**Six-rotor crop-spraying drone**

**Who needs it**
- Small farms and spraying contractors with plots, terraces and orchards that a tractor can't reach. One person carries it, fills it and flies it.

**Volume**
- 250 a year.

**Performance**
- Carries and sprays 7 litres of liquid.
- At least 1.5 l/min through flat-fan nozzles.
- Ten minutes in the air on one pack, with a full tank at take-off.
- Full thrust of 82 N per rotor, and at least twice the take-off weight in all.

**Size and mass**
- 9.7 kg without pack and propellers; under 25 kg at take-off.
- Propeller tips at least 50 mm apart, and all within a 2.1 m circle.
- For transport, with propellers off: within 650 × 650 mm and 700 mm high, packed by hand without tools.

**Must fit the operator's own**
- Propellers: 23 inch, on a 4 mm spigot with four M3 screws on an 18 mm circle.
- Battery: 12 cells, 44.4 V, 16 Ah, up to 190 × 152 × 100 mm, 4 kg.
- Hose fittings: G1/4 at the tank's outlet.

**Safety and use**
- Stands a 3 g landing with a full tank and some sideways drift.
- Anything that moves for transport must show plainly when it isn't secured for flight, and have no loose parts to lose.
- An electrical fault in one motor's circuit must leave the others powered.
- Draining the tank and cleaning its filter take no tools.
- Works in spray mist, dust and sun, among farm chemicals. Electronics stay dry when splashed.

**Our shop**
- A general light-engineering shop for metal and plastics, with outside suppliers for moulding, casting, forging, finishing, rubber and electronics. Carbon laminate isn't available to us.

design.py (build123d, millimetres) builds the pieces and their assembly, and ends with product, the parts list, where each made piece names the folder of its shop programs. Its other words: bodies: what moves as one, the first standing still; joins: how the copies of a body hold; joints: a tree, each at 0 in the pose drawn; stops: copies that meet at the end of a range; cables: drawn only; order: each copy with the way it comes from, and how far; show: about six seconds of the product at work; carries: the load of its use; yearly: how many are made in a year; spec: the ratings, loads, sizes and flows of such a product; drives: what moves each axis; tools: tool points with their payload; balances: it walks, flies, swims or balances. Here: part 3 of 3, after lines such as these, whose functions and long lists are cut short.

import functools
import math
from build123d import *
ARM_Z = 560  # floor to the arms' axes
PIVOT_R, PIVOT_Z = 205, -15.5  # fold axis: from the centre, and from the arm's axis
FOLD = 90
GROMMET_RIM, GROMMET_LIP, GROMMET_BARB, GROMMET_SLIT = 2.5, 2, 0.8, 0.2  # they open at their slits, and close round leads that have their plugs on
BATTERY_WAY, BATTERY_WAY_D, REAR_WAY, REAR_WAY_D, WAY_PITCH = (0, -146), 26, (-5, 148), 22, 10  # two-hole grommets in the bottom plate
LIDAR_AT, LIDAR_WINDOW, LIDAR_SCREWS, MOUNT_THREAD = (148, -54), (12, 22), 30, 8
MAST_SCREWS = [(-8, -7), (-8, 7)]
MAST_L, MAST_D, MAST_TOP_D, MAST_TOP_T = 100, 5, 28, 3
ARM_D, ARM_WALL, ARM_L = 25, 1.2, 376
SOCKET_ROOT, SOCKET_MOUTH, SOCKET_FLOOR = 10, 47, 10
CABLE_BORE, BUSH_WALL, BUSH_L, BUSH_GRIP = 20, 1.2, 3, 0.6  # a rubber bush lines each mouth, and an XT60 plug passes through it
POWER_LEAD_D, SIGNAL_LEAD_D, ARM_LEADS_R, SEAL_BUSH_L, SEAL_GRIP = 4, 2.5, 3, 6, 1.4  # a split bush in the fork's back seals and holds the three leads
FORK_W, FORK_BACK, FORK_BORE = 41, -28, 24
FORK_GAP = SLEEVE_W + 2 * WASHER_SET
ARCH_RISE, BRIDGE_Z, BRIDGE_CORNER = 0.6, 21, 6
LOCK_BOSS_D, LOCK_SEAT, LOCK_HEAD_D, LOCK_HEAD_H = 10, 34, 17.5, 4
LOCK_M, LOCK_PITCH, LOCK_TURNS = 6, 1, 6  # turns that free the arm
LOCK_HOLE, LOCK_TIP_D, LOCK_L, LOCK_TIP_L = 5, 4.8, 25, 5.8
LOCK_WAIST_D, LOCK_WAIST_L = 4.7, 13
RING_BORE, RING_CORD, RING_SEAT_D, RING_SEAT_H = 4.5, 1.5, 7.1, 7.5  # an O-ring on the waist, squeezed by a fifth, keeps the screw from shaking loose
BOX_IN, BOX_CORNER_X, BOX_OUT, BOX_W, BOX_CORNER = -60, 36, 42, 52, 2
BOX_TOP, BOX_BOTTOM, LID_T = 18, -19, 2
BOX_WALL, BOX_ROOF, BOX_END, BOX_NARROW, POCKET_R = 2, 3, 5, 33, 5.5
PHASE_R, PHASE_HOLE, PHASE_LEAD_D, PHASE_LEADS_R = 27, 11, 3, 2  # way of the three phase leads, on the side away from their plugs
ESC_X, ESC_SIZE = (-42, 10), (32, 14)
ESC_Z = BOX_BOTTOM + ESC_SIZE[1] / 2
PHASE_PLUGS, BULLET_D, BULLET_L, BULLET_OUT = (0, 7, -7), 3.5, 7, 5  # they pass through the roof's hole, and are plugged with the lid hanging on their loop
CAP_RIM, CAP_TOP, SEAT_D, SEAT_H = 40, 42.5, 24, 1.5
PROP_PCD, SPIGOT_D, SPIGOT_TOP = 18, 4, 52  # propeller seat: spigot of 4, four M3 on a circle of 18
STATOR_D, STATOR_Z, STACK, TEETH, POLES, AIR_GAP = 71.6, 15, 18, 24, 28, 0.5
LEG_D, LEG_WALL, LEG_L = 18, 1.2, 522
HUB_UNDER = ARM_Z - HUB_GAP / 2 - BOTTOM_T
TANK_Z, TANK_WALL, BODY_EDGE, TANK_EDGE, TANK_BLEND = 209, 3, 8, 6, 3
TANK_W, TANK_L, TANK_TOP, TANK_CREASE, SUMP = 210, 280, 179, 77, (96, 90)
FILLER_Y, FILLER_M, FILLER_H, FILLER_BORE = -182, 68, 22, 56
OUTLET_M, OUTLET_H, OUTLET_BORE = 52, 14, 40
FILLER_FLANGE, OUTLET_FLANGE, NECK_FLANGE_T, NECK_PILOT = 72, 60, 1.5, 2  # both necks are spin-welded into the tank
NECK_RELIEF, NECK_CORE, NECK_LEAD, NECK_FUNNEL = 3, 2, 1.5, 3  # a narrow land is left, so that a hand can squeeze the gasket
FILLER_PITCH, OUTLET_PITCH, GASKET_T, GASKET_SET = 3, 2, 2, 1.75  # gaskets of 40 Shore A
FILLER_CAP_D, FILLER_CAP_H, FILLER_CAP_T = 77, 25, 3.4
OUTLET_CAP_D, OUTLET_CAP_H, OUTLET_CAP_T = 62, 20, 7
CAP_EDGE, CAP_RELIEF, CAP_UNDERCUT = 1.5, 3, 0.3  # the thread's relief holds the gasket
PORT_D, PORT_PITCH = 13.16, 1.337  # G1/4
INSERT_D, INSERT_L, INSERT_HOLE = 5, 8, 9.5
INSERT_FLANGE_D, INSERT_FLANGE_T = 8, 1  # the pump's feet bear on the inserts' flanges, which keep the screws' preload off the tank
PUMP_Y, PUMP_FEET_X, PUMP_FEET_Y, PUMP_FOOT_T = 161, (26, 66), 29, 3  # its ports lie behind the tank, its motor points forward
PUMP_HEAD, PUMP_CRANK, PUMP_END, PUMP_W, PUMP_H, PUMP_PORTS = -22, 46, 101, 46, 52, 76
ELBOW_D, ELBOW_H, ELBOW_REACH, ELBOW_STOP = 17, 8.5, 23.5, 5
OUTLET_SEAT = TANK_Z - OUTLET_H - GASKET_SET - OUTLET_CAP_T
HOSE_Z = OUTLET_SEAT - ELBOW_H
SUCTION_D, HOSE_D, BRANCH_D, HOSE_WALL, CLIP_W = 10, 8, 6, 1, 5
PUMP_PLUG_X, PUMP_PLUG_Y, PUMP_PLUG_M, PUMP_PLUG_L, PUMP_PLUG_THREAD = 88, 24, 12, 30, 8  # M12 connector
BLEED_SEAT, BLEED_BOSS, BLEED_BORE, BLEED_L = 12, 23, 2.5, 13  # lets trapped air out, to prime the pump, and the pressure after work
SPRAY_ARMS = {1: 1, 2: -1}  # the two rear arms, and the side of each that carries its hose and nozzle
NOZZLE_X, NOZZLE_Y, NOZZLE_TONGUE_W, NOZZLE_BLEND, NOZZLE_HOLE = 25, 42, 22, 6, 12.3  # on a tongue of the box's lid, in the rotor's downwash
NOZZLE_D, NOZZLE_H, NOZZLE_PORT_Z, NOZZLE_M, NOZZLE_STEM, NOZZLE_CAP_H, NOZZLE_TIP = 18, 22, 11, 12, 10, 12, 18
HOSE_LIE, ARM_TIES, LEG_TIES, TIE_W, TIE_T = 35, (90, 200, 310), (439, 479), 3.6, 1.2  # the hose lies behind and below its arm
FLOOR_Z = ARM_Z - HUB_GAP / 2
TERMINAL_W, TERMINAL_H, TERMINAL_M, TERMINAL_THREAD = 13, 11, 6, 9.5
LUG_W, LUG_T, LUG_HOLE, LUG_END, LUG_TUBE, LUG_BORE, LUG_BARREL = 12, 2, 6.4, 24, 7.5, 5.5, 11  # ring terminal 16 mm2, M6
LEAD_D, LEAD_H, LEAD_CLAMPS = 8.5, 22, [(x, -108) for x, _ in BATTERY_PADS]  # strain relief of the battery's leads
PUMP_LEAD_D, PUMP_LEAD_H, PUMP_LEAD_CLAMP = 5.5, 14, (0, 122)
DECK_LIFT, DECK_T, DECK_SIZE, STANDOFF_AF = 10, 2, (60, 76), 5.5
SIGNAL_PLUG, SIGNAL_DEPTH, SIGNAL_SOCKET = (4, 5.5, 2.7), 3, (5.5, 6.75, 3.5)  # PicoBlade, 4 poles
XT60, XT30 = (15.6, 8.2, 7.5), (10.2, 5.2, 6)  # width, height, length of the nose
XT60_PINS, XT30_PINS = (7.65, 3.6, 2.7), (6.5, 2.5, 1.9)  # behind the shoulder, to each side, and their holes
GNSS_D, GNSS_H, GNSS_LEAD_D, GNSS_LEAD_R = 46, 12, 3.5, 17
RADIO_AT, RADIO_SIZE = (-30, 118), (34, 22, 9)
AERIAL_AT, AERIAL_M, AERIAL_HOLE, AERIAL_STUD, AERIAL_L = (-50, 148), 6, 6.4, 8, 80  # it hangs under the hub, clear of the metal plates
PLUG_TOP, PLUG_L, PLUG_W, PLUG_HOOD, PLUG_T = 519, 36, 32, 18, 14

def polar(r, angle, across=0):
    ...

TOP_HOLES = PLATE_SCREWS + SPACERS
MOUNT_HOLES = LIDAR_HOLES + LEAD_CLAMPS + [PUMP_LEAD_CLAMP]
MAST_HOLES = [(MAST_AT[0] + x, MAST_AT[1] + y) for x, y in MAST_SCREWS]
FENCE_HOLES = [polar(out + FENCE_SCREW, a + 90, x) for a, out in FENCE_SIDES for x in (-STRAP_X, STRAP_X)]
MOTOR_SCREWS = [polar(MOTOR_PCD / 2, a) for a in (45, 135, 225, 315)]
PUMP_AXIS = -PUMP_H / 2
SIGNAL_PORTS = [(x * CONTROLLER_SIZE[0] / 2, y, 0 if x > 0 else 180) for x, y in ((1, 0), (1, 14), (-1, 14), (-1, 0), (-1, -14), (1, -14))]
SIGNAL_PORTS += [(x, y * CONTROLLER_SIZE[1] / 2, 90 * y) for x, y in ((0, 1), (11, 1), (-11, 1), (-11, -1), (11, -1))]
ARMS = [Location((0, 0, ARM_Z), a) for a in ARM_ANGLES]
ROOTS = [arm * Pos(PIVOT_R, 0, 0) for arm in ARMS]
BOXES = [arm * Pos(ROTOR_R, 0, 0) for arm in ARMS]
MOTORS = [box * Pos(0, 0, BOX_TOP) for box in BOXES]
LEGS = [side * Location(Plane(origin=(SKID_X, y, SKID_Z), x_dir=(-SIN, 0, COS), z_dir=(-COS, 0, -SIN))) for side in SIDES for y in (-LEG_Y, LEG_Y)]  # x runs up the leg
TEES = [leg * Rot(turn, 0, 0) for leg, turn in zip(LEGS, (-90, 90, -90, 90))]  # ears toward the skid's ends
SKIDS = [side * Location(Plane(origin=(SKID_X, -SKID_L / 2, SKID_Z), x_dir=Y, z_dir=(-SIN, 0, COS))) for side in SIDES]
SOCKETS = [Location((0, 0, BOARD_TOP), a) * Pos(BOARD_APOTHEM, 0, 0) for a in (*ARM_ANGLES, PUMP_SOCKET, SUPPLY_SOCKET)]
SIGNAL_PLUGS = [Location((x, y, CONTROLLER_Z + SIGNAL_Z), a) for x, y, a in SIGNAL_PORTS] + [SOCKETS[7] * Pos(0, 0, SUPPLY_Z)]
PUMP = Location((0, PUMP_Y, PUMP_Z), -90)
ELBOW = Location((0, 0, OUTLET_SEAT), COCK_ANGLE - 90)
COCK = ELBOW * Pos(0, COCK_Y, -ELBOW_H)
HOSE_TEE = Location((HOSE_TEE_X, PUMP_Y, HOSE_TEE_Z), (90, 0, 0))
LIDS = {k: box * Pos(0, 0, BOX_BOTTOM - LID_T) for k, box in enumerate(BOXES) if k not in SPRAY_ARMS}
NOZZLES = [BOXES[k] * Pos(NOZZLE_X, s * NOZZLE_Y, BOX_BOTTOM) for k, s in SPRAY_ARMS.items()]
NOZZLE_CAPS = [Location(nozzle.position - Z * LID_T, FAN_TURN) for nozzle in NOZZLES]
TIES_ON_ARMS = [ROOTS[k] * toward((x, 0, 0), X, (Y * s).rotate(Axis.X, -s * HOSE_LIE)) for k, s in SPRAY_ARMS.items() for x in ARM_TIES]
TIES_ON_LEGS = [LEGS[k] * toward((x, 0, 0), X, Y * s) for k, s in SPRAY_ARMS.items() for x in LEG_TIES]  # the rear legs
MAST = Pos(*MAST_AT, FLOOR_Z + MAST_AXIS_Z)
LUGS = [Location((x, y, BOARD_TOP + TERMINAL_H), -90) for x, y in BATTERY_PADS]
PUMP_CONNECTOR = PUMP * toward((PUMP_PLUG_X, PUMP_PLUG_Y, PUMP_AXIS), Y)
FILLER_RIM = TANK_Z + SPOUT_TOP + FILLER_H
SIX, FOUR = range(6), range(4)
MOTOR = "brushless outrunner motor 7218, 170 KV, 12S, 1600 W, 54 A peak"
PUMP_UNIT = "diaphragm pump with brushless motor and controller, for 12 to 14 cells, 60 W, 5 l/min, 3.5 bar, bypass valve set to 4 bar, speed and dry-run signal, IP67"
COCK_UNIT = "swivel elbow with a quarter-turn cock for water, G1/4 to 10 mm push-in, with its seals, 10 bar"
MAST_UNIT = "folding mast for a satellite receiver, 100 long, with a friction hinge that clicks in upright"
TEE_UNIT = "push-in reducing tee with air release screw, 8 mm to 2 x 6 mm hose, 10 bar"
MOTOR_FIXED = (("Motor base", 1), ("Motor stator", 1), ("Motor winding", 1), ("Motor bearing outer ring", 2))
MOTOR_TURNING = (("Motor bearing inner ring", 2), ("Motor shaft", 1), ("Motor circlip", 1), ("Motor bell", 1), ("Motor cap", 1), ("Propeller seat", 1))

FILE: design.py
def nth(name, k, each=1):
    """The copies that belong to the k-th arm or leg."""
    return [f"{name}-{k * each + i + 1}" for i in range(each)]


def one(name, k=0):
    return f"{name}-{k + 1}"


def every(name, count):
    return nth(name, 0, count)


def of_motor(k, parts):
    return [copy for name, each in parts for copy in nth(name, k, each)]


def point(frame, x=0, y=0, z=0):
    return [round(v, 3) for v in (frame * Pos(x, y, z)).position]


def way(frame, x=0, y=0, z=0):
    return [round(v, 6) for v in ((frame * Pos(x, y, z)).position - frame.position).normalized()]


def made(folder, material, finish, *threads):
    return {"folder": folder, "material": material, "finish": finish, **({"threads": list(threads)} if threads else {})}


def bought(name, material, finish, grams, *threads, **more):
    return {"bought": name, "material": material, "finish": finish, "grams": grams, **({"threads": list(threads)} if threads else {}), **more}


def black(name):
    return {"bought": name, "material": "stainless steel A2", "finish": "blackened steel"}


def bright(name):
    return {"bought": name, "material": "stainless steel A2", "finish": "stainless steel"}


def thread(d, start, end, male=False, pitch=None):
    pitch = pitch or {3: 0.5, 4: 0.7, 5: 0.8, PUMP_PLUG_M: 1, LOCK_M: LOCK_PITCH, PORT_D: PORT_PITCH, FILLER_M: FILLER_PITCH, OUTLET_M: OUTLET_PITCH}[d]
    return {"male": male, "d": d, "pitch": pitch, "from": list(start), "to": list(end)}


ALLOY, SHEET, LAMINATE = "aluminium 6061-T6", "aluminium 5052-H32", "phenolic laminate"
ANODISED, PLATE_BLACK, TUBE_BLACK, WHITE = "black anodised", "#3a3a3c anodised", "#34353b anodised", "#f0f0ee plastic"
pieces = {
    "Bottom plate": made("bottom_plate", ALLOY, PLATE_BLACK),
    "Top plate": made("top_plate", ALLOY, PLATE_BLACK),
    "Side wall": made("side_wall", LAMINATE, "black plastic"),
    "Battery fence": made("battery_fence", SHEET, ANODISED),
    "Hub spacer": made("hub_spacer", "brass C360", "brass"),
    "Root fork": made("root_fork", ALLOY, ANODISED, thread(LOCK_M, (0, 0, LOCK_SEAT - RING_SEAT_H), (0, 0, ARCH_RISE + FORK_GAP / 2))),
    "Pivot pin": made("pivot_pin", "stainless steel 420", "stainless steel"),
    "Lock screw": made("lock_screw", "stainless steel 420", "stainless steel", thread(LOCK_M, (0, 0, -LOCK_WAIST_L), (0, 0, LOCK_TIP_L - LOCK_L), True)),
    "Arm socket": made("arm_socket", ALLOY, ANODISED),
    "Arm tube": made("arm_tube", ALLOY, TUBE_BLACK),
    "Motor box": made("motor_box", ALLOY, ANODISED),
    "Box lid": made("box_lid", SHEET, ANODISED),
    "Nozzle lid": made("nozzle_lid", SHEET, ANODISED),
    "Leg socket": made("leg_socket", ALLOY, ANODISED),
    "Leg": made("leg", ALLOY, ANODISED),
    "Skid tee": made("skid_tee", ALLOY, ANODISED),
    "Skid": made("skid", ALLOY, ANODISED),
    "Skid sleeve": made("skid_sleeve", "foam", "#2b2b2b foam"),
    "Tank clamp": made("tank_clamp", ALLOY, ANODISED),
    "Tank": made("tank", "HDPE", WHITE),
    "Filler neck": made("filler_neck", "HDPE", WHITE, thread(FILLER_M, (0, 0, FILLER_H), (0, 0, NECK_FLANGE_T + NECK_RELIEF), True)),
    "Outlet neck": made("outlet_neck", "HDPE", WHITE, thread(OUTLET_M, (0, 0, OUTLET_H), (0, 0, NECK_FLANGE_T + NECK_RELIEF), True)),
    "Filler cap": made("filler_cap", "HDPE", WHITE, thread(FILLER_M, (0, 0, FILLER_CAP_H), (0, 0, FILLER_CAP_T + CAP_RELIEF))),
    "Outlet cap": made("outlet_cap", "HDPE", WHITE, thread(OUTLET_M, (0, 0, OUTLET_CAP_H), (0, 0, OUTLET_CAP_T + CAP_RELIEF)), thread(PORT_D, (0, 0, 0), (0, 0, OUTLET_CAP_T))),
    "Filler gasket": made("filler_gasket", "silicone", "white rubber"),
    "Outlet gasket": made("outlet_gasket", "silicone", "white rubber"),
    "Controller deck": made("controller_deck", LAMINATE, "#3a3a3c plastic"),
    "Power board": made("power_board", "FR4", "green plastic"),
    "Motor base": bought(MOTOR, "aluminium 7075", "grey anodised", 50, *[thread(4, (x, y, 0), (x, y, 7)) for x, y in MOTOR_SCREWS]),
    "Motor stator": bought(MOTOR, "silicon steel", "steel", 165),
    "Motor winding": bought(MOTOR, "copper", "copper", 85),
    "Motor bearing outer ring": bought(MOTOR, "bearing steel", "steel", 6),
    "Motor bearing inner ring": bought(MOTOR, "bearing steel", "steel", 3),
    "Motor shaft": bought(MOTOR, "stainless steel", "stainless steel", 26),
    "Motor circlip": bought(MOTOR, "spring steel", "blackened steel", 0.5),
    "Motor bell": bought(MOTOR, "steel and magnets", "black paint", 115),
    "Motor cap": bought(MOTOR, "aluminium 7075", "#565a68 anodised", 29, *[thread(3, (*polar(PROP_PCD / 2, a), CAP_TOP), (*polar(PROP_PCD / 2, a), CAP_TOP - 5)) for a in (0, 90, 180, 270)]),
    "Propeller seat": bought(MOTOR, "aluminium 7075", "gold", 1.7),
    "Speed controller": bought("potted brushless speed controller, 12S, 60 A, with its current limit set to 54 A", "aluminium", ANODISED, 60),
    "Pump": bought(PUMP_UNIT, "PA6-GF30", "black plastic", 310, thread(PUMP_PLUG_M, *[(PUMP_PLUG_X, PUMP_PLUG_Y + y, PUMP_AXIS) for y in (PUMP_PLUG_THREAD, 0)], True)),
    "Pump connector": bought("sealed M12 cable plug, 4 poles, 4 A 60 V", "PA6", "black plastic", 9, thread(PUMP_PLUG_M, (0, 0, 0), (0, 0, PUMP_PLUG_THREAD))),
    "Pump rotor": bought(PUMP_UNIT, "steel", "steel", 80),
    "Outlet elbow": bought(COCK_UNIT, "acetal (POM)", WHITE, 17, thread(PORT_D, (0, 0, 0), (0, 0, OUTLET_CAP_T), True)),
    "Outlet cock": bought(COCK_UNIT, "acetal (POM)", WHITE, 2.5),
    "Hose tee": bought(TEE_UNIT, "PBT", "black plastic", 13, thread(5, (0, 0, -BLEED_BOSS), (0, 0, -BLEED_SEAT))),
    "Air release screw": bought(TEE_UNIT, "acetal (POM)", "black plastic", 0.8, thread(5, (0, 0, -2.5), (0, 0, -BLEED_L), True)),
    "Nozzle": bought("bulkhead nozzle body M12 x 1 with anti-drip valve, 6 mm push-in port", "acetal (POM)", "black plastic", 12, thread(NOZZLE_M, (0, 0, 0), (0, 0, -NOZZLE_STEM), True)),
    "Nozzle cap": bought("nozzle cap M12 x 1 with its seal and a flat-fan tip 110-02", "acetal (POM)", "black plastic", 4, thread(NOZZLE_M, (0, 0, 0), (0, 0, LID_T - NOZZLE_STEM - 1))),
    "Suction hose": bought("polyurethane hose 10 x 8", "TPU", "clear", 7, tube=SUCTION_D),
    "Pressure hose": bought("polyurethane hose 8 x 6", "TPU", "clear", 2, tube=HOSE_D),
    "Arm tie": bought("cable tie 3.6 x 140, nylon, UV-stabilised, 180 N", "PA66", "black plastic", 0.7, flexible=True),
    "Leg tie": bought("cable tie 3.6 x 140, nylon, UV-stabilised, 180 N", "PA66", "black plastic", 0.6, flexible=True),
    "Suction clip": bought("single-ear hose clip 10.5", "stainless steel 304", "stainless steel", 1),
    "Pressure clip": bought("single-ear hose clip 8.7", "stainless steel 304", "stainless steel", 0.8),
    "Vent valve": bought("snap-in two-way vent valve, duckbill and umbrella, for a 4 mm hole, opens at 0.03 bar", "silicone", "white rubber", 0.2),
    "Ear sleeve": bought("knurled compression limiter 7 x 5.4 x 15", "stainless steel 304", "stainless steel", 1.8),
    "Strainer": bought("tank strainer, 50 mesh, flange 40", "PP", "blue plastic", 3),
    "Tank insert": bought("flanged brass heat-set insert M4, knurled body 5 x 8, flange 8 x 1", "brass", "brass", 0.8, thread(4, (0, 0, INSERT_FLANGE_T), (0, 0, -INSERT_L))),

    "Motor power socket": bought("XT60PW-F board socket, 60 A", "PA6", "yellow plastic", 3.5),
    "Motor power plug": bought("XT60H-M cable plug, 60 A", "PA6", "yellow plastic", 4),
    "Pump socket": bought("XT30PW-F board socket, 30 A", "PA6", "yellow plastic", 1.3),
    "Pump plug": bought("XT30U-M cable plug, 30 A", "PA6", "yellow plastic", 1.2),
    "Supply socket": bought("PicoBlade board socket, 4 poles, friction lock", "PA6", "white plastic", 0.2),
    "Signal plug": bought("PicoBlade cable plug, 4 poles, friction lock", "PA6", "white plastic", 0.2),
    "Battery plug": bought("anti-spark battery plug, 9 mm contacts, 160 A, 350 A peak", "PA6", "#e8922c plastic", 36),
    "Battery lug": bought("bare ring terminal 16 mm2, M6", "copper, tinned", "tin", 4.9),
    "Battery terminal": bought("solder-in power terminal M6, 13 x 13 x 11, 350 A", "brass", "tin", 14, thread(TERMINAL_M, (0, 0, TERMINAL_H), (0, 0, TERMINAL_H - TERMINAL_THREAD))),
    "Battery strap": bought("hook-and-loop cinch strap 20 x 600 with a buckle, 400 N", "nylon webbing", "black fabric", 14, flexible=True),
    "Battery cushion": bought("self-adhesive EVA foam pad 150 x 30 x 12", "foam", "#2b2b2b foam", 4),
    "Wall seal": bought("self-adhesive closed-cell EPDM foam strip 4 x 2 x 150", "foam", "#2b2b2b foam", 0.2),
    "Flight controller": bought("flight controller with gyroscopes, accelerometers and barometer, 5 V 2.5 W", "aluminium", "grey anodised", 55),
    "Damping pad": bought("double-sided damping foam pad 60 x 36 x 2", "foam", "grey foam", 1),
    "Satellite receiver": bought("sealed satellite receiver with compass and arming button, 5 V 0.5 W", "ABS", "black plastic", 28),
    "Mast foot": bought(MAST_UNIT, "aluminium", ANODISED, 16, *[thread(3, (x, y, 0), (x, y, MOUNT_THREAD)) for x, y in MAST_SCREWS]),
    "Mast": bought(MAST_UNIT, "aluminium", ANODISED, 13),
    "Aerial": bought("whip aerial 2.4 GHz with bulkhead stud M6 x 0.75 and coaxial lead", "ABS", "black plastic", 6, thread(AERIAL_M, (0, 0, 0), (0, 0, AERIAL_STUD), True, 0.75)),
    "Radio receiver": bought("radio receiver 2.4 GHz, 5 V 0.5 W", "ABS", "black plastic", 10),
    "Range finder": bought("lidar range finder 12 m, 5 V 0.5 W", "ABS", "black plastic", 8, *[thread(3, (0, y, 0), (0, y, MOUNT_THREAD)) for y in (-LIDAR_SCREWS / 2, LIDAR_SCREWS / 2)]),
    "Lead clamp": bought("snap-open cable clamp on a pillar, for 8.5 mm, M3", "PA6", "black plastic", 1.6, thread(3, (0, 0, 0), (0, 0, MOUNT_THREAD))),
    "Pump lead clamp": bought("snap-open cable clamp on a pillar, for 5.5 mm, M3", "PA6", "black plastic", 1, thread(3, (0, 0, 0), (0, 0, MOUNT_THREAD))),
    "Phase plug": bought("sleeved bullet plug 3.5 mm, 60 A", "brass", "black plastic", 0.8),
    "Fork bush": bought("split EPDM sealing bush, hole 24, for leads of 4, 4 and 2.5", "rubber", "black rubber", 3.5),
    "Battery grommet": bought("split EPDM push-in grommet, hole 26, panel 4, for two leads of 8.5", "rubber", "black rubber", 4.5),
    "Rear grommet": bought("split EPDM push-in grommet, hole 22, panel 4, for leads of 5.5 and 3.5", "rubber", "black rubber", 3.5),
    "Arm bush": bought("flanged EPDM cable bush, hole 20, bore 17.6", "rubber", "black rubber", 0.6),
    "Phase bush": bought("split EPDM sealing bush, hole 11, for three leads of 3", "rubber", "black rubber", 0.4),
    "Board spacer": bought("aluminium round spacer M3 x 5, plain, outside 6", "aluminium", "plain aluminium", 0.3),
    "Deck standoff": bought("hexagon standoff M3 x 10, female-female, 5.5 across flats, brass", "brass", "brass", 2, thread(3, (0, 0, 0), (0, 0, DECK_LIFT))),
    "Lock ring": {"bought": "ORING 4.5x1.5", "finish": "black rubber"},
    "Lock band": bought("red polyolefin heat-shrink tube 12.7, cut 4.6 long", "polyolefin", "red plastic", 0.06),
    "Arm label": bought("laminated polyester label 60 x 39, printed HOLD THE ARM, THEN FREE ITS LOCK", "polyester", "yellow plastic", 0.7),
    "Lock keeper": bought("slotted spring pin ISO 8752 1.5 x 8, stainless", "stainless spring steel 301", "stainless steel", 0.07, flexible=True),
    "Pivot washer": bought("polyurethane rubber friction washer 6.4 x 12 x 1.5, 90 Shore A", "polyurethane rubber", "black rubber", 0.15),
    # Screws in tapped metal are set with medium threadlocker. The legs' cross bolts only pin their tubes: their lock nuts are run up snug.
    "Top screw": black("ISO7380 M3x8"),
    "Bottom screw": black("ISO7380 M3x10"),
    "Pivot screw": bright("ISO7380 M4x5"),
    "Arm clamp screw": black("ISO4762 M3x10"),
    "Arm bolt": bright("ISO7380 M3x5"),
    "Fence screw": black("ISO7380 M3x10"),
    "Fence nut": bright("ISO10511 M3"),
    "Locating screw": black("ISO7380 M3x4"),
    "Lid screw": black("ISO4762 M3x8"),
    "Motor screw": bright("ISO7380 M4x8"),
    "Leg socket screw": bright("ISO7380 M3x10"),
    "Leg clamp screw": black("ISO4762 M3x10"),
    "Leg bolt": black("ISO7380 M3x30"),
    "Leg nut": black("ISO10511 M3"),
    "Tank washer": bought("large stainless washer M4, 4.3 x 12 x 1", "stainless steel A2", "stainless steel", 0.8),
    "Tank screw": black("ISO4762 M4x25"),
    "Pump washer": bright("ISO7089 M4"),
    "Pump screw": bright("ISO4762 M4x10"),
    "Terminal screw": bright("ISO7380 M6x10"),
    "Aerial nut": bright("ISO4035 M6x0.75"),
    "Board screw": black("ISO7380 M3x16"),
    "Deck screw": bright("ISO7380 M3x6"),
    "Mount screw": black("ISO7380 M3x10"),
    "Mast screw": black("ISO7380 M3x10"),
}

bodies = {"frame": ["Bottom plate-1"], "pump rotor": ["Pump rotor-1"], "filler cap": ["Filler cap-1", "Filler gasket-1", "Vent valve-1"], "air release": ["Air release screw-1"]}
bodies |= {"outlet cock": ["Outlet cock-1"], "mast": ["Mast-1", "Satellite receiver-1"]}
lid_of = {k: one("Box lid", n) for n, k in enumerate(LIDS)} | {k: one("Nozzle lid", n) for n, k in enumerate(SPRAY_ARMS)}
joints, stops, drives, joins = [], [], [], []
for k, (root, motor) in enumerate(zip(ROOTS, MOTORS)):
    arm, rotor, fold, screw = f"arm {k + 1}", f"rotor {k + 1}", f"fold {k + 1}", f"lock {k + 1}"
    bodies[arm] = [one(name, k) for name in ("Arm socket", "Arm tube", "Arm label", "Motor box", "Speed controller", "Phase bush")] + [lid_of[k]] + nth("Lid screw", k, 4) + nth("Motor screw", k, 4) + nth("Phase plug", k, 3) + nth("Pivot washer", k, 2) + of_motor(k, MOTOR_FIXED)
    bodies[arm] += [copy for name, each in (("Arm clamp screw", 1), ("Arm bolt", 2), ("Arm bush", 1)) for end in (0, 6) for copy in nth(name, k + end, each)]
    bodies[rotor] = of_motor(k, MOTOR_TURNING)
    bodies[screw] = [one("Lock screw", k), one("Lock ring", k)]
    joints += [
        {"name": screw, "type": "screw", "on": "frame", "moves": screw, "at": point(root, z=LOCK_SEAT), "axis": [0, 0, 1], "pitch": LOCK_PITCH, "range": [0, 360 * LOCK_TURNS]},
        # The arm is lowered by hand, against its friction washers. In flight, lift holds it on its upper stop; the lock screw carries only its droop.
        {"name": fold, "type": "hinge", "on": "frame", "moves": arm, "at": point(root, z=PIVOT_Z), "axis": way(root, y=1), "range": [0, FOLD], "after": {screw: 360 * LOCK_TURNS}, "holds_by": [one("Lock screw", k), one("Arm socket", k)]},
        {"name": rotor, "type": "hinge", "on": arm, "moves": rotor, "at": point(motor), "axis": [0, 0, 1]},
    ]
    stops += [{"joint": fold, "at": end, "between": [one("Arm socket", k), one("Root fork", k)]} for end in (0, FOLD)]
    stops += [{"joint": screw, "at": end, "between": [one("Lock screw", k), one(name, k)]} for end, name in ((0, "Root fork"), (360 * LOCK_TURNS, "Lock keeper"))]
    drives.append({"joint": rotor, "by": [one("Motor stator", k), one("Motor bell", k)], "rated": 1.6, "peak": 3, "speed": 6200 * 6})
    joins += [[one("Arm tube", k), one(name, k), "clamp"] for name in ("Arm socket", "Motor box")]
    joins += [[one(bush, n), one(seat, k), "press"] for bush, n, seat in (("Fork bush", k, "Root fork"), ("Arm bush", k, "Arm socket"), ("Arm bush", k + 6, "Motor box"), ("Phase bush", k, "Motor box"))]
    joins += [[one("Lock ring", k), one("Lock screw", k), "press"], [one("Lock keeper", k), one("Root fork", k), "press"], [one("Lock band", k), one("Root fork", k), "press"], [one("Motor power socket", k), "Power board-1", "solder"]]
    joins += [[one("Speed controller", k), lid_of[k], "glue"]]  # heat-conducting adhesive
    joins += [[one("Arm label", k), one("Arm tube", k), "glue"]]  # self-adhesive
    joins += [[washer, one("Arm socket", k), "glue"] for washer in nth("Pivot washer", k, 2)]  # cyanoacrylate keeps them in place while the arm goes into its fork
    joins += [[one("Side wall", k), "Bottom plate-1", "glue"], [one("Wall seal", k), "Top plate-1", "glue"]]  # each wall is bedded in sealant, which also closes its ends to the forks
    joins += [[one("Motor power plug", k), one("Motor power socket", k), "press"]] + [[plug, one("Speed controller", k), "press"] for plug in nth("Phase plug", k, 3)]  # sprung contacts grip, and a hand parts them
joints += [
    {"name": "pump", "type": "hinge", "on": "frame", "moves": "pump rotor", "at": point(PUMP, x=PUMP_CRANK, z=PUMP_AXIS), "axis": way(PUMP, x=1)},
    {"name": "filler cap", "type": "screw", "on": "frame", "moves": "filler cap", "at": [0, FILLER_Y, FILLER_RIM], "axis": [0, 0, 1], "pitch": FILLER_PITCH, "range": [0, 2520], "comes_out": True},
    {"name": "air release", "type": "screw", "on": "frame", "moves": "air release", "at": point(HOSE_TEE, z=-BLEED_BOSS), "axis": way(HOSE_TEE, z=-1), "pitch": 0.8, "range": [0, 5400], "comes_out": True},
    # To drain: shut the cock, release the suction hose, swivel the elbow over a can and open it. The outlet cap then unscrews, with its strainer.
    {"name": "outlet cock", "type": "hinge", "on": "frame", "moves": "outlet cock", "at": point(COCK), "axis": way(COCK, x=-1), "range": [0, 90], "holds_by": ["Outlet cock-1", "Outlet elbow-1"]},
    {"name": "mast", "type": "hinge", "on": "frame", "moves": "mast", "at": point(MAST), "axis": [0, -1, 0], "range": [0, 90], "holds_by": ["Mast-1", "Mast foot-1"]},
]
stops += [{"joint": name, "at": end, "between": pair} for name, pair in (("outlet cock", ["Outlet cock-1", "Outlet elbow-1"]), ("mast", ["Mast-1", "Mast foot-1"])) for end in (0, 90)]
for n, k in enumerate(SPRAY_ARMS):
    bodies[f"arm {k + 1}"] += [one("Nozzle", n), one("Nozzle cap", n), *nth("Arm tie", n, len(ARM_TIES))]
    joins += [[tie, one("Arm tube", k), "tie"] for tie in nth("Arm tie", n, len(ARM_TIES))] + [[tie, one("Leg", k), "tie"] for tie in nth("Leg tie", n, len(LEG_TIES))]
drives.append({"joint": "pump", "by": ["Pump-1", "Pump rotor-1"], "rated": 0.15, "peak": 0.3, "speed": 3000 * 6})
for k in FOUR:
    joins += [[one("Leg", k), one(name, k), "clamp"] for name in ("Leg socket", "Skid tee", "Tank clamp")]
    joins += [[one("Skid sleeve", k), one("Skid", k // 2), "press"]]
    joins += [[one(name, k), "Tank-1", "press"] for name in ("Tank insert", "Ear sleeve")]  # knurled, and pushed in hot so that the wall flows round it
joins += [[name, "Power board-1", "solder"] for name in ("Supply socket-1", "Pump socket-1", *every("Battery terminal", 2))]
joins += [[plug, "Flight controller-1", "press"] for plug in every("Signal plug", len(SIGNAL_PORTS))]  # friction locks, which a hand parts
joins += [[one("Signal plug", len(SIGNAL_PORTS)), "Supply socket-1", "press"], ["Pump plug-1", "Pump socket-1", "press"]]  # likewise
joins += [["Damping pad-1", "Controller deck-1", "glue"], ["Flight controller-1", "Damping pad-1", "glue"]]
joins += [[name, "Bottom plate-1", "glue"] for name in ("Radio receiver-1", *every("Battery cushion", 2))] + [["Satellite receiver-1", "Mast-1", "glue"]]  # double-sided tape
joins += [[name, "Tank-1", "weld"] for name in ("Filler neck-1", "Outlet neck-1")]  # spin welds under their flanges
joins += [["Filler gasket-1", "Filler cap-1", "press"], ["Strainer-1", "Outlet gasket-1", "press"], ["Vent valve-1", "Filler cap-1", "snap"]]
joins += [[grommet, "Bottom plate-1", "snap"] for grommet in ("Battery grommet-1", "Rear grommet-1")]
joins += [["Suction hose-1", "Pump-1", "press"], ["Pressure hose-1", "Pump-1", "press"]]  # over barbs, which are drawn plain
joins += [["Suction clip-1", "Suction hose-1", "crimp"], ["Pressure clip-1", "Pressure hose-1", "crimp"]]
joins += [["Suction hose-1", "Outlet elbow-1", "press"], ["Pressure hose-1", "Hose tee-1", "press"]]  # each port's collet and O-ring grip and seal

ABOVE, BELOW = [0, 0, 1], [0, 0, -1]


def put(copies, side, travel):
    return {"put": [copies] if isinstance(copies, str) else copies, "from": side, "travel": travel}


def group(name, first, *steps):
    return {"group": name, "steps": [{"put": [first] if isinstance(first, str) else first}, *steps]}


def arm_steps(k):
    out, back, left, right = way(ARMS[k], x=1), way(ARMS[k], x=-1), way(ARMS[k], y=1), way(ARMS[k], y=-1)
    ends = (k, k + 6)
    nozzle = [step for n, arm in enumerate(SPRAY_ARMS) if arm == k for step in (put(one("Nozzle", n), ABOVE, 15), put(one("Nozzle cap", n), BELOW, 15))]
    return [
        # The controller's leads go down the arm with their plugs on; the phase leads are plugged in before the lid is lifted home.
        group(f"lid {k + 1}", lid_of[k], put(one("Speed controller", k), ABOVE, 20), put(nth("Phase plug", k, 3), out, 10), *nozzle),
        group(
            f"arm {k + 1}", one("Motor box", k), {"put": [one("Arm bush", k + 6)], "path": [[20 * v for v in out], [0, 0, -40]]},
            put(of_motor(k, MOTOR_FIXED + MOTOR_TURNING), ABOVE, 20), put(nth("Motor screw", k, 4), BELOW, 50), put(one("Phase bush", k), BELOW, 45),
            put(f"@lid {k + 1}", BELOW, 25), put(nth("Lid screw", k, 4), BELOW, 15),
            put(one("Arm tube", k), back, 45), put(one("Arm socket", k), back, 45), put(one("Arm bush", k), back, 10),
            put([one("Arm bolt", 2 * end) for end in ends], right, 15), put([one("Arm bolt", 2 * end + 1) for end in ends], left, 15), put([one("Arm clamp screw", end) for end in ends], left, 25),
            put(one("Pivot washer", 2 * k), right, 10), put(one("Pivot washer", 2 * k + 1), left, 10), put(one("Arm label", k), ABOVE, 10),
        ),
        # The washers are wetted with soapy water, and the lead-in of the fork's arch squeezes them.
        put(f"@arm {k + 1}", out, 30), put(one("Pivot pin", k), left, 55),
        put(one("Pivot screw", 2 * k), right, 15), put(one("Pivot screw", 2 * k + 1), left, 15),
        group(f"lock {k + 1}", one("Lock screw", k), put(one("Lock ring", k), BELOW, 28)), put(f"@lock {k + 1}", ABOVE, 30), put(one("Lock keeper", k), out, 12),
        put(one("Motor power plug", k), out, 12), put(one("Fork bush", k), back, 10),
    ]


def leg_steps(k):
    down, left, right = way(LEGS[k], x=-1), way(LEGS[k], y=1), way(LEGS[k], y=-1)
    return [
        put(one("Leg", k), down, 50), put(one("Leg bolt", k), right, 35), put(one("Leg nut", k), left, 12), put(nth("Leg clamp screw", k, 2), right, 20),
        put(one("Tank clamp", k), down, 420), put(one("Locating screw", k), left, 12), put(one("Leg clamp screw", 8 + k), left, 20),
    ]


def skid_steps(side):
    pair, skid = (2 * side, 2 * side + 1), SKIDS[side]
    steps = [put(one("Skid tee", k), way(skid, x=end), 220) for k, end in zip(pair, (-1, 1))]
    for k in pair:
        steps += [put(one("Leg bolt", 4 + k), way(TEES[k], y=1), 35), put(one("Leg nut", 4 + k), way(TEES[k], y=-1), 12)]
    steps += [put(one("Skid sleeve", k), way(skid, x=end), 180) for k, end in zip(pair, (-1, 1))]
    return [group(f"skid {side + 1}", one("Skid", side), *steps), put(f"@skid {side + 1}", way(LEGS[pair[0]], x=-1), 35), *[put(one("Leg clamp screw", 12 + k), way(TEES[k], y=1), 20) for k in pair]]


order = [
    {"put": ["Bottom plate-1"]},
    put(every("Root fork", 6) + every("Hub spacer", 6), ABOVE, 20), put(every("Bottom screw", len(TOP_HOLES)), BELOW, 15), put(every("Lock band", 6), ABOVE, 10),
    put(every("Leg socket", 4), BELOW, 20), put(every("Leg socket screw", 16), ABOVE, 15),
    put(every("Battery fence", 4), BELOW, 20), put(every("Fence screw", len(FENCE_HOLES)), BELOW, 15), put(every("Fence nut", len(FENCE_HOLES)), ABOVE, 12),
    group("board", "Power board-1", put(every("Motor power socket", 6) + every("Battery terminal", 2) + ["Pump socket-1", "Supply socket-1"], ABOVE, 12)),
    put(every("Board spacer", 4), ABOVE, 12), put("@board", ABOVE, 40), put(every("Deck standoff", 4), ABOVE, 20), put(every("Board screw", 4), BELOW, 20),
    put("Controller deck-1", ABOVE, 25), put(every("Deck screw", 4), ABOVE, 12), put("Damping pad-1", ABOVE, 20), put("Flight controller-1", ABOVE, 20),
    put(["Radio receiver-1", "Range finder-1", "Pump lead clamp-1", *every("Lead clamp", 2)], ABOVE, 45), put(every("Mount screw", len(MOUNT_HOLES)), BELOW, 12),
    put("Aerial-1", BELOW, 15), put("Aerial nut-1", ABOVE, 12),
    put("Battery plug-1", BELOW, 20), put(every("Battery lug", 2), ABOVE, 25), put(every("Terminal screw", 2), ABOVE, 15),  # the lugs come up through the open hole
    put(["Battery grommet-1", "Rear grommet-1"], ABOVE, 12),
    put(every("Battery cushion", 2), BELOW, 30), {"put": every("Battery strap", 2), "in_place": "threaded"},
    *[step for k in FOUR for step in leg_steps(k)], *skid_steps(0), *skid_steps(1),
    *[step for k in SIX for step in arm_steps(k)],
    group("mast", ["Mast foot-1", "Mast-1"], put("Satellite receiver-1", [1, 0, 0], 15)), put("@mast", ABOVE, 70), put(every("Mast screw", len(MAST_HOLES)), BELOW, 12),
    *[put(one("Signal plug", k), way(at, x=1), 8) for k, at in enumerate(SIGNAL_PLUGS)], put("Pump plug-1", [0, 1, 0], 10),
    put(every("Side wall", 6), ABOVE, 50), group("top", "Top plate-1", put(every("Wall seal", 6), BELOW, 10)), put("@top", ABOVE, 25), put(every("Top screw", len(TOP_HOLES)), ABOVE, 12),
    group("suction", "Suction hose-1", put("Suction clip-1", [1, 0, 0], 12)), group("pressure", "Pressure hose-1", put("Pressure clip-1", [-1, 0, 0], 12), put(["Hose tee-1", "Air release screw-1"], ABOVE, 25)),
    group("spray gear", ["Pump-1", "Pump rotor-1"], put("@suction", [-1, 0, 0], 15), put("@pressure", [1, 0, 0], 15)),
    group("outlet", "Outlet cap-1", put("Strainer-1", ABOVE, 20), put("Outlet gasket-1", ABOVE, 25), put(["Outlet elbow-1", "Outlet cock-1"], BELOW, 15)),
    group("filler", "Filler cap-1", put("Filler gasket-1", BELOW, 30), put("Vent valve-1", ABOVE, 15)),
    group(
        "tank", "Tank-1", put("Filler neck-1", ABOVE, 20), put("Outlet neck-1", BELOW, 20), put(every("Tank insert", 4) + every("Ear sleeve", 4), BELOW, 25), put("@outlet", BELOW, 30),
        put("@spray gear", way(ELBOW, y=1), 30), put(every("Pump washer", 4), BELOW, 60), put(every("Pump screw", 4), BELOW, 60), put("@filler", ABOVE, 30),
    ),
    put("@tank", BELOW, 60), put(every("Tank washer", 4), BELOW, 12), put(every("Tank screw", 4), BELOW, 30), put("Pump connector-1", way(PUMP, y=1), 15),
    {"put": every("Arm tie", len(TIES_ON_ARMS)) + every("Leg tie", len(TIES_ON_LEGS)), "in_place": "tied"},
]


def lead(d, colour, *through):
    """through: body, frame, and a point and a direction in that frame."""
    return {"d": d, "finish": f"{colour} rubber", "through": [[body, point(frame, *at), way(frame, *along)] for body, frame, at, along in through]}


# Supply: the operator's 12-cell pack, 44.4 V (50.4 V full), 16 Ah, 25 C, strapped in the cradle. Its anti-spark plug is the isolator.
#   The pack guards and balances its own cells; the flight controller lands when its voltage falls.
#   Nothing turns until the arming button on the mast is pressed and the radio arms; radio disarm or a lost link stops motors and pump.
# Rail 44.4 V, 63 A in hover and 326 A peak, for seconds: battery plug (350 A peak), two 6 AWG leads with lugs, power board J1.
#   Motors 1 to 6, 54 A peak each, which is 3 N m at 170 KV: a 60 A fuse each (F3 to F8), J2 to J7 (XT60), two 12 AWG leads through fork and tube,
#     a 60 A speed controller that limits the current, three phase leads with bullet plugs. A fault in one arm opens its own fuse, and five rotors fly on.
#   Pump, 1.4 A: 5 A fuse, J8 (XT30), two cores of the round four-core cable through the rear grommet to the sealed plug on the pump's own controller.
# Rail 5 V, 1 A: converter U1 on the power board, J9, which also reports the pack's voltage, and a four-core lead to the flight controller.
#   From the flight controller: a pulse lead to each speed controller; the pump cable's other two cores, for its command and for its speed, which gives
#     the dose, and dry-run signal; a four-core lead each to satellite receiver, radio and range finder. The radio's aerial has a coaxial lead.
# The motors have no brakes and no encoders: their controllers sense the rotor from the windings.
WORLD, HUB, AHEAD, BACK = Location(), Pos(0, 0, ARM_Z), (1, 0, 0), (-1, 0, 0)
FORWARD, BACKWARD = (0, -1, 0), (0, 1, 0)
PLUG_END = SIGNAL_PLUG[0] - SIGNAL_DEPTH
TWIST_X, TWIST_R, TWIST_PITCH, TWIST_TURNS = 48, 5.5, 60, 5  # each arm's leads lie loosely twisted in the tube: 46 of slack, of which the fold takes 31
PHASE_BEND = 3 * PHASE_LEAD_D


def from_plug(k):
    return "frame", SIGNAL_PLUGS[k], (PLUG_END, 0, 0), AHEAD


def fixed(x, y, z, along):
    return "frame", WORLD, (x, y, z), along


def down_the_arm(k, angle):
    """From the fork's bush to the box's, at an angle round the arm's axis."""
    arm, root, spot = f"arm {k + 1}", ROOTS[k], polar(ARM_LEADS_R, angle)
    twist = [(arm, root, (TWIST_X + TWIST_PITCH * turn / 360, *polar(TWIST_R, angle + turn)), (TWIST_PITCH / math.tau, *polar(TWIST_R, angle + turn + 90))) for turn in range(0, 360 * TWIST_TURNS + 1, 90)]
    held = [("frame", root, (x, *spot), AHEAD) for x in (FORK_BACK - BUSH_WALL, FORK_BACK + SEAL_BUSH_L)]
    return *held, (arm, root, (SOCKET_FLOOR, *spot), AHEAD), *twist, (arm, BOXES[k], (BOX_IN, *spot), (8, 0, -1))


cables = []
for k in SIX:
    arm, box = f"arm {k + 1}", BOXES[k]
    for side, colour, angle in ((1, "red", 330), (-1, "black", 210)):
        plug = ("frame", SOCKETS[k], (3 * XT60[2], XT60_PINS[1] * side, XT60[1] / 2), AHEAD)
        cables.append(lead(POWER_LEAD_D, colour, plug, *down_the_arm(k, angle), (arm, box, (ESC_X[0], XT60_PINS[1] * side, ESC_Z + 4), (2, 0, -1))))
    cables.append(lead(SIGNAL_LEAD_D, "white", from_plug(k), ("frame", ARMS[k], (85, 0, 9), AHEAD), *down_the_arm(k, 90), (arm, box, (ESC_X[0], 0, ESC_Z + 5.5), (1, 0, -1))))
    for (x, y), plug in zip([polar(PHASE_LEADS_R, a) for a in (0, 120, 240)], PHASE_PLUGS):  # the loop over the controller lets the lid down by 35
        start = ESC_X[1] + BULLET_OUT
        loop = [((start, plug, ESC_Z), AHEAD), ((start + PHASE_BEND, plug, ESC_Z + PHASE_BEND), ABOVE), ((start, plug, ESC_Z + 2 * PHASE_BEND), BACK), ((x + PHASE_BEND + 3 - PHASE_R, 2 * y, ESC_Z + PHASE_BEND + 4), BACK)]
        rise = [((x - PHASE_R, y, z), ABOVE) for z in (BOX_TOP - BOX_ROOF - BUSH_WALL, BOX_TOP + STATOR_Z - 3.5)]
        cables.append(lead(PHASE_LEAD_D, "black", *[(arm, box, at, along) for at, along in loop + rise]))
for lug, (x, y), side, colour in zip(LUGS, LEAD_CLAMPS, (-1, 1), ("red", "black")):
    down = [fixed(BATTERY_WAY[0] + side * WAY_PITCH / 2, BATTERY_WAY[1], z, BELOW) for z in (HUB_UNDER, PLUG_TOP)]
    cables.append(lead(LEAD_D, colour, ("frame", lug, (LUG_END, 0, LUG_TUBE / 2), AHEAD), *[fixed(x, y + dy, FLOOR_Z + LEAD_H, FORWARD) for dy in (5, -5)], *down))
pump_plug, pump_way, mast_way = (3 * XT30[2], 0, XT30[1] / 2), (REAR_WAY[0] + WAY_PITCH / 2, REAR_WAY[1]), (REAR_WAY[0] - WAY_PITCH / 2, REAR_WAY[1])
cables += [
    lead(
        PUMP_LEAD_D, "black", ("frame", SOCKETS[6], pump_plug, AHEAD), *[fixed(PUMP_LEAD_CLAMP[0], PUMP_LEAD_CLAMP[1] + y, FLOOR_Z + PUMP_LEAD_H, BACKWARD) for y in (-5, 5)],
        fixed(*pump_way, HUB_UNDER, BELOW), fixed(*pump_way, TANK_Z + TANK_TOP + 10, BELOW), fixed(62, 146, 325, (1, 0, -2)), fixed(85, 105, 225, (0, -1, -1.2)),
        *[("frame", PUMP_CONNECTOR, (0, 0, z), BELOW) for z in (PUMP_PLUG_L, PUMP_PLUG_THREAD)],
    ),
    lead(SIGNAL_LEAD_D, "black", from_plug(6), ("frame", SOCKETS[6], (pump_plug[0], 0, XT30[1] + SIGNAL_LEAD_D / 2), (8, 0, -1))),  # it enters the pump cable's jacket behind the plug
    lead(
        GNSS_LEAD_D, "black", from_plug(7), ("frame", HUB, (11, 95, 8), BACKWARD), ("frame", HUB, (mast_way[0], 132, 4), (0, 1, -0.3)), fixed(*mast_way, FLOOR_Z + GROMMET_LIP, BELOW), fixed(*mast_way, HUB_UNDER - 10, BELOW),
        fixed(-14, 170, 500, (-1, 6, 0)), fixed(-16, 191, 528, ABOVE), ("mast", MAST, (MAST_L / 2, -GNSS_LEAD_R, 0), AHEAD), ("mast", MAST, (MAST_L, -GNSS_LEAD_R, 0), AHEAD),  # the loop lets the mast rise
    ),
    lead(SIGNAL_LEAD_D, "black", from_plug(8), fixed(RADIO_AT[0], RADIO_AT[1] - RADIO_SIZE[1] / 2, FLOOR_Z + 5, (0, 2, -1))),
    lead(1.5, "black", fixed(RADIO_AT[0] - 10, RADIO_AT[1] + RADIO_SIZE[1] / 2, FLOOR_Z + 6, (0, 1, 1)), fixed(AERIAL_AT[0] + 3, AERIAL_AT[1] - 7, FLOOR_Z + 13, (-1, 2, 0)), fixed(*AERIAL_AT, HUB_UNDER + AERIAL_STUD, BELOW)),
    lead(SIGNAL_LEAD_D, "red", from_plug(9), ("frame", HUB, (-35, -58, 8), BACK), ("frame", SIGNAL_PLUGS[11], (28, 14, 8), FORWARD), ("frame", SIGNAL_PLUGS[11], (PLUG_END, 0, 0), BACK)),
    lead(SIGNAL_LEAD_D, "black", from_plug(10), ("frame", HUB, (35, -58, 8), AHEAD), fixed(LIDAR_AT[0] - 8, LIDAR_AT[1], FLOOR_Z + 8, AHEAD)),
]
# Two polyurethane hoses 6 x 4 run from the tee's collets up the rear legs, under the folds and along the arms into the nozzles' collets.
for n, (k, s) in enumerate(SPRAY_ARMS.items()):
    arm = f"arm {k + 1}"
    on_leg = [("frame", tie, ((LEG_D + BRANCH_D) / 2, 0, 0), ABOVE) for tie in TIES_ON_LEGS[n * len(LEG_TIES):][:len(LEG_TIES)]]
    on_arm = [(arm, tie, ((ARM_D + BRANCH_D) / 2, 0, 0), ABOVE) for tie in TIES_ON_ARMS[n * len(ARM_TIES):][:len(ARM_TIES)]]
    cables.append(lead(
        BRANCH_D, "black", *[("frame", HOSE_TEE, (s * x, 0, 0), (s, 0, 0)) for x in (ELBOW_STOP, ELBOW_REACH)], fixed(s * 112, 159, 256, ABOVE), fixed(s * 96, 152, 330, ABOVE), fixed(s * 126, 136, 378, (2 * s, -1, 2.5)), *on_leg,
        ("frame", ROOTS[k], (-22, s * 4, -40), (1, s * 0.8, 0.3)), (arm, ROOTS[k], (40, s * 19, -17), (1, -s * 0.1, 0.3)), *on_arm,
        (arm, BOXES[k], (BOX_IN, s * (NOZZLE_Y - 6), BOX_BOTTOM + NOZZLE_PORT_Z), (4, s, 0)), *[(arm, NOZZLES[n], (-x, 0, NOZZLE_PORT_Z), AHEAD) for x in (ELBOW_REACH, ELBOW_STOP)],
    ))


def spin(turns):
    """Neighbouring rotors turn against each other."""
    return {f"rotor {k + 1}": 360 * turns * (-1) ** k for k in SIX}


product = {
    "name": "Six-rotor crop sprayer",
    "yearly": 250,
    "pieces": pieces,
    "bodies": bodies,
    "joins": joins,
    "joints": joints,
    "stops": stops,
    "drives": drives,
    "tools": [{"on": "Tank-1", "at": [0, 0, TANK_Z + TANK_CREASE], "payload_kg": 7}],
    "balances": True,  # it flies, once the operator's propellers and pack are on
    "cables": cables,
    "order": order,
    "carries": [{"on": ["Tank-1"], "newtons": 110}, {"on": every("Battery fence", 2), "newtons": 120}],  # 7 litres in a climb, and the 4 kg pack in a hard landing
    "show": [
        {"move": {"mast": 90}, "seconds": 0.6},
        {"move": spin(2), "seconds": 0.8},
        {"move": {**spin(10), "pump": 3600}, "seconds": 2.2, "steady": True},
        {"move": {"mast": 0, **{f"lock {k + 1}": 360 * LOCK_TURNS for k in SIX}}, "seconds": 0.7},
        {"move": {f"fold {k + 1}": FOLD for k in SIX}, "seconds": 1.3},
        {"move": {f"fold {k + 1}": 0 for k in SIX}, "seconds": 1.3},
        {"move": {f"lock {k + 1}": 0 for k in SIX}, "seconds": 0.7},
    ],
    "spec": {
        "grams": 9700,
        "size": [1384, 1224, 630],
        "volts": 44.4,
        "mates": [["Outlet cap-1", "G1/4"]],
        "loads": [{"on": one("Motor base", k), "newtons": 82, "way": ABOVE, "at": point(MOTORS[k], z=CAP_TOP)} for k in (0, 1)] + [{"in": "Tank-1", "bar": 0.05}],  # the tank is vented both ways: the valve's opening pressure and the liquid's head
        "flows": [{"of": "water", "bar": 0.05, "in": [0, 0, OUTLET_SEAT + 3], "out": [2 - PUMP_PORTS / 2, PUMP_Y, HOSE_Z], "bore": 6, "open": {"outlet cock": 0}, "shut": {"outlet cock": 90}}]
        + [{"of": "water", "bar": 4, "in": [PUMP_PORTS / 2 - 2, PUMP_Y, HOSE_Z], "out": point(HOSE_TEE, x=s * ELBOW_STOP), "bore": 3} for s in (1, -1)]
        + [{"of": "water", "bar": 4, "in": point(body, x=-ELBOW_STOP, z=NOZZLE_PORT_Z), "out": point(cap, z=5 - NOZZLE_TIP), "bore": 3} for body, cap in zip(NOZZLES, NOZZLE_CAPS)],
    },
}
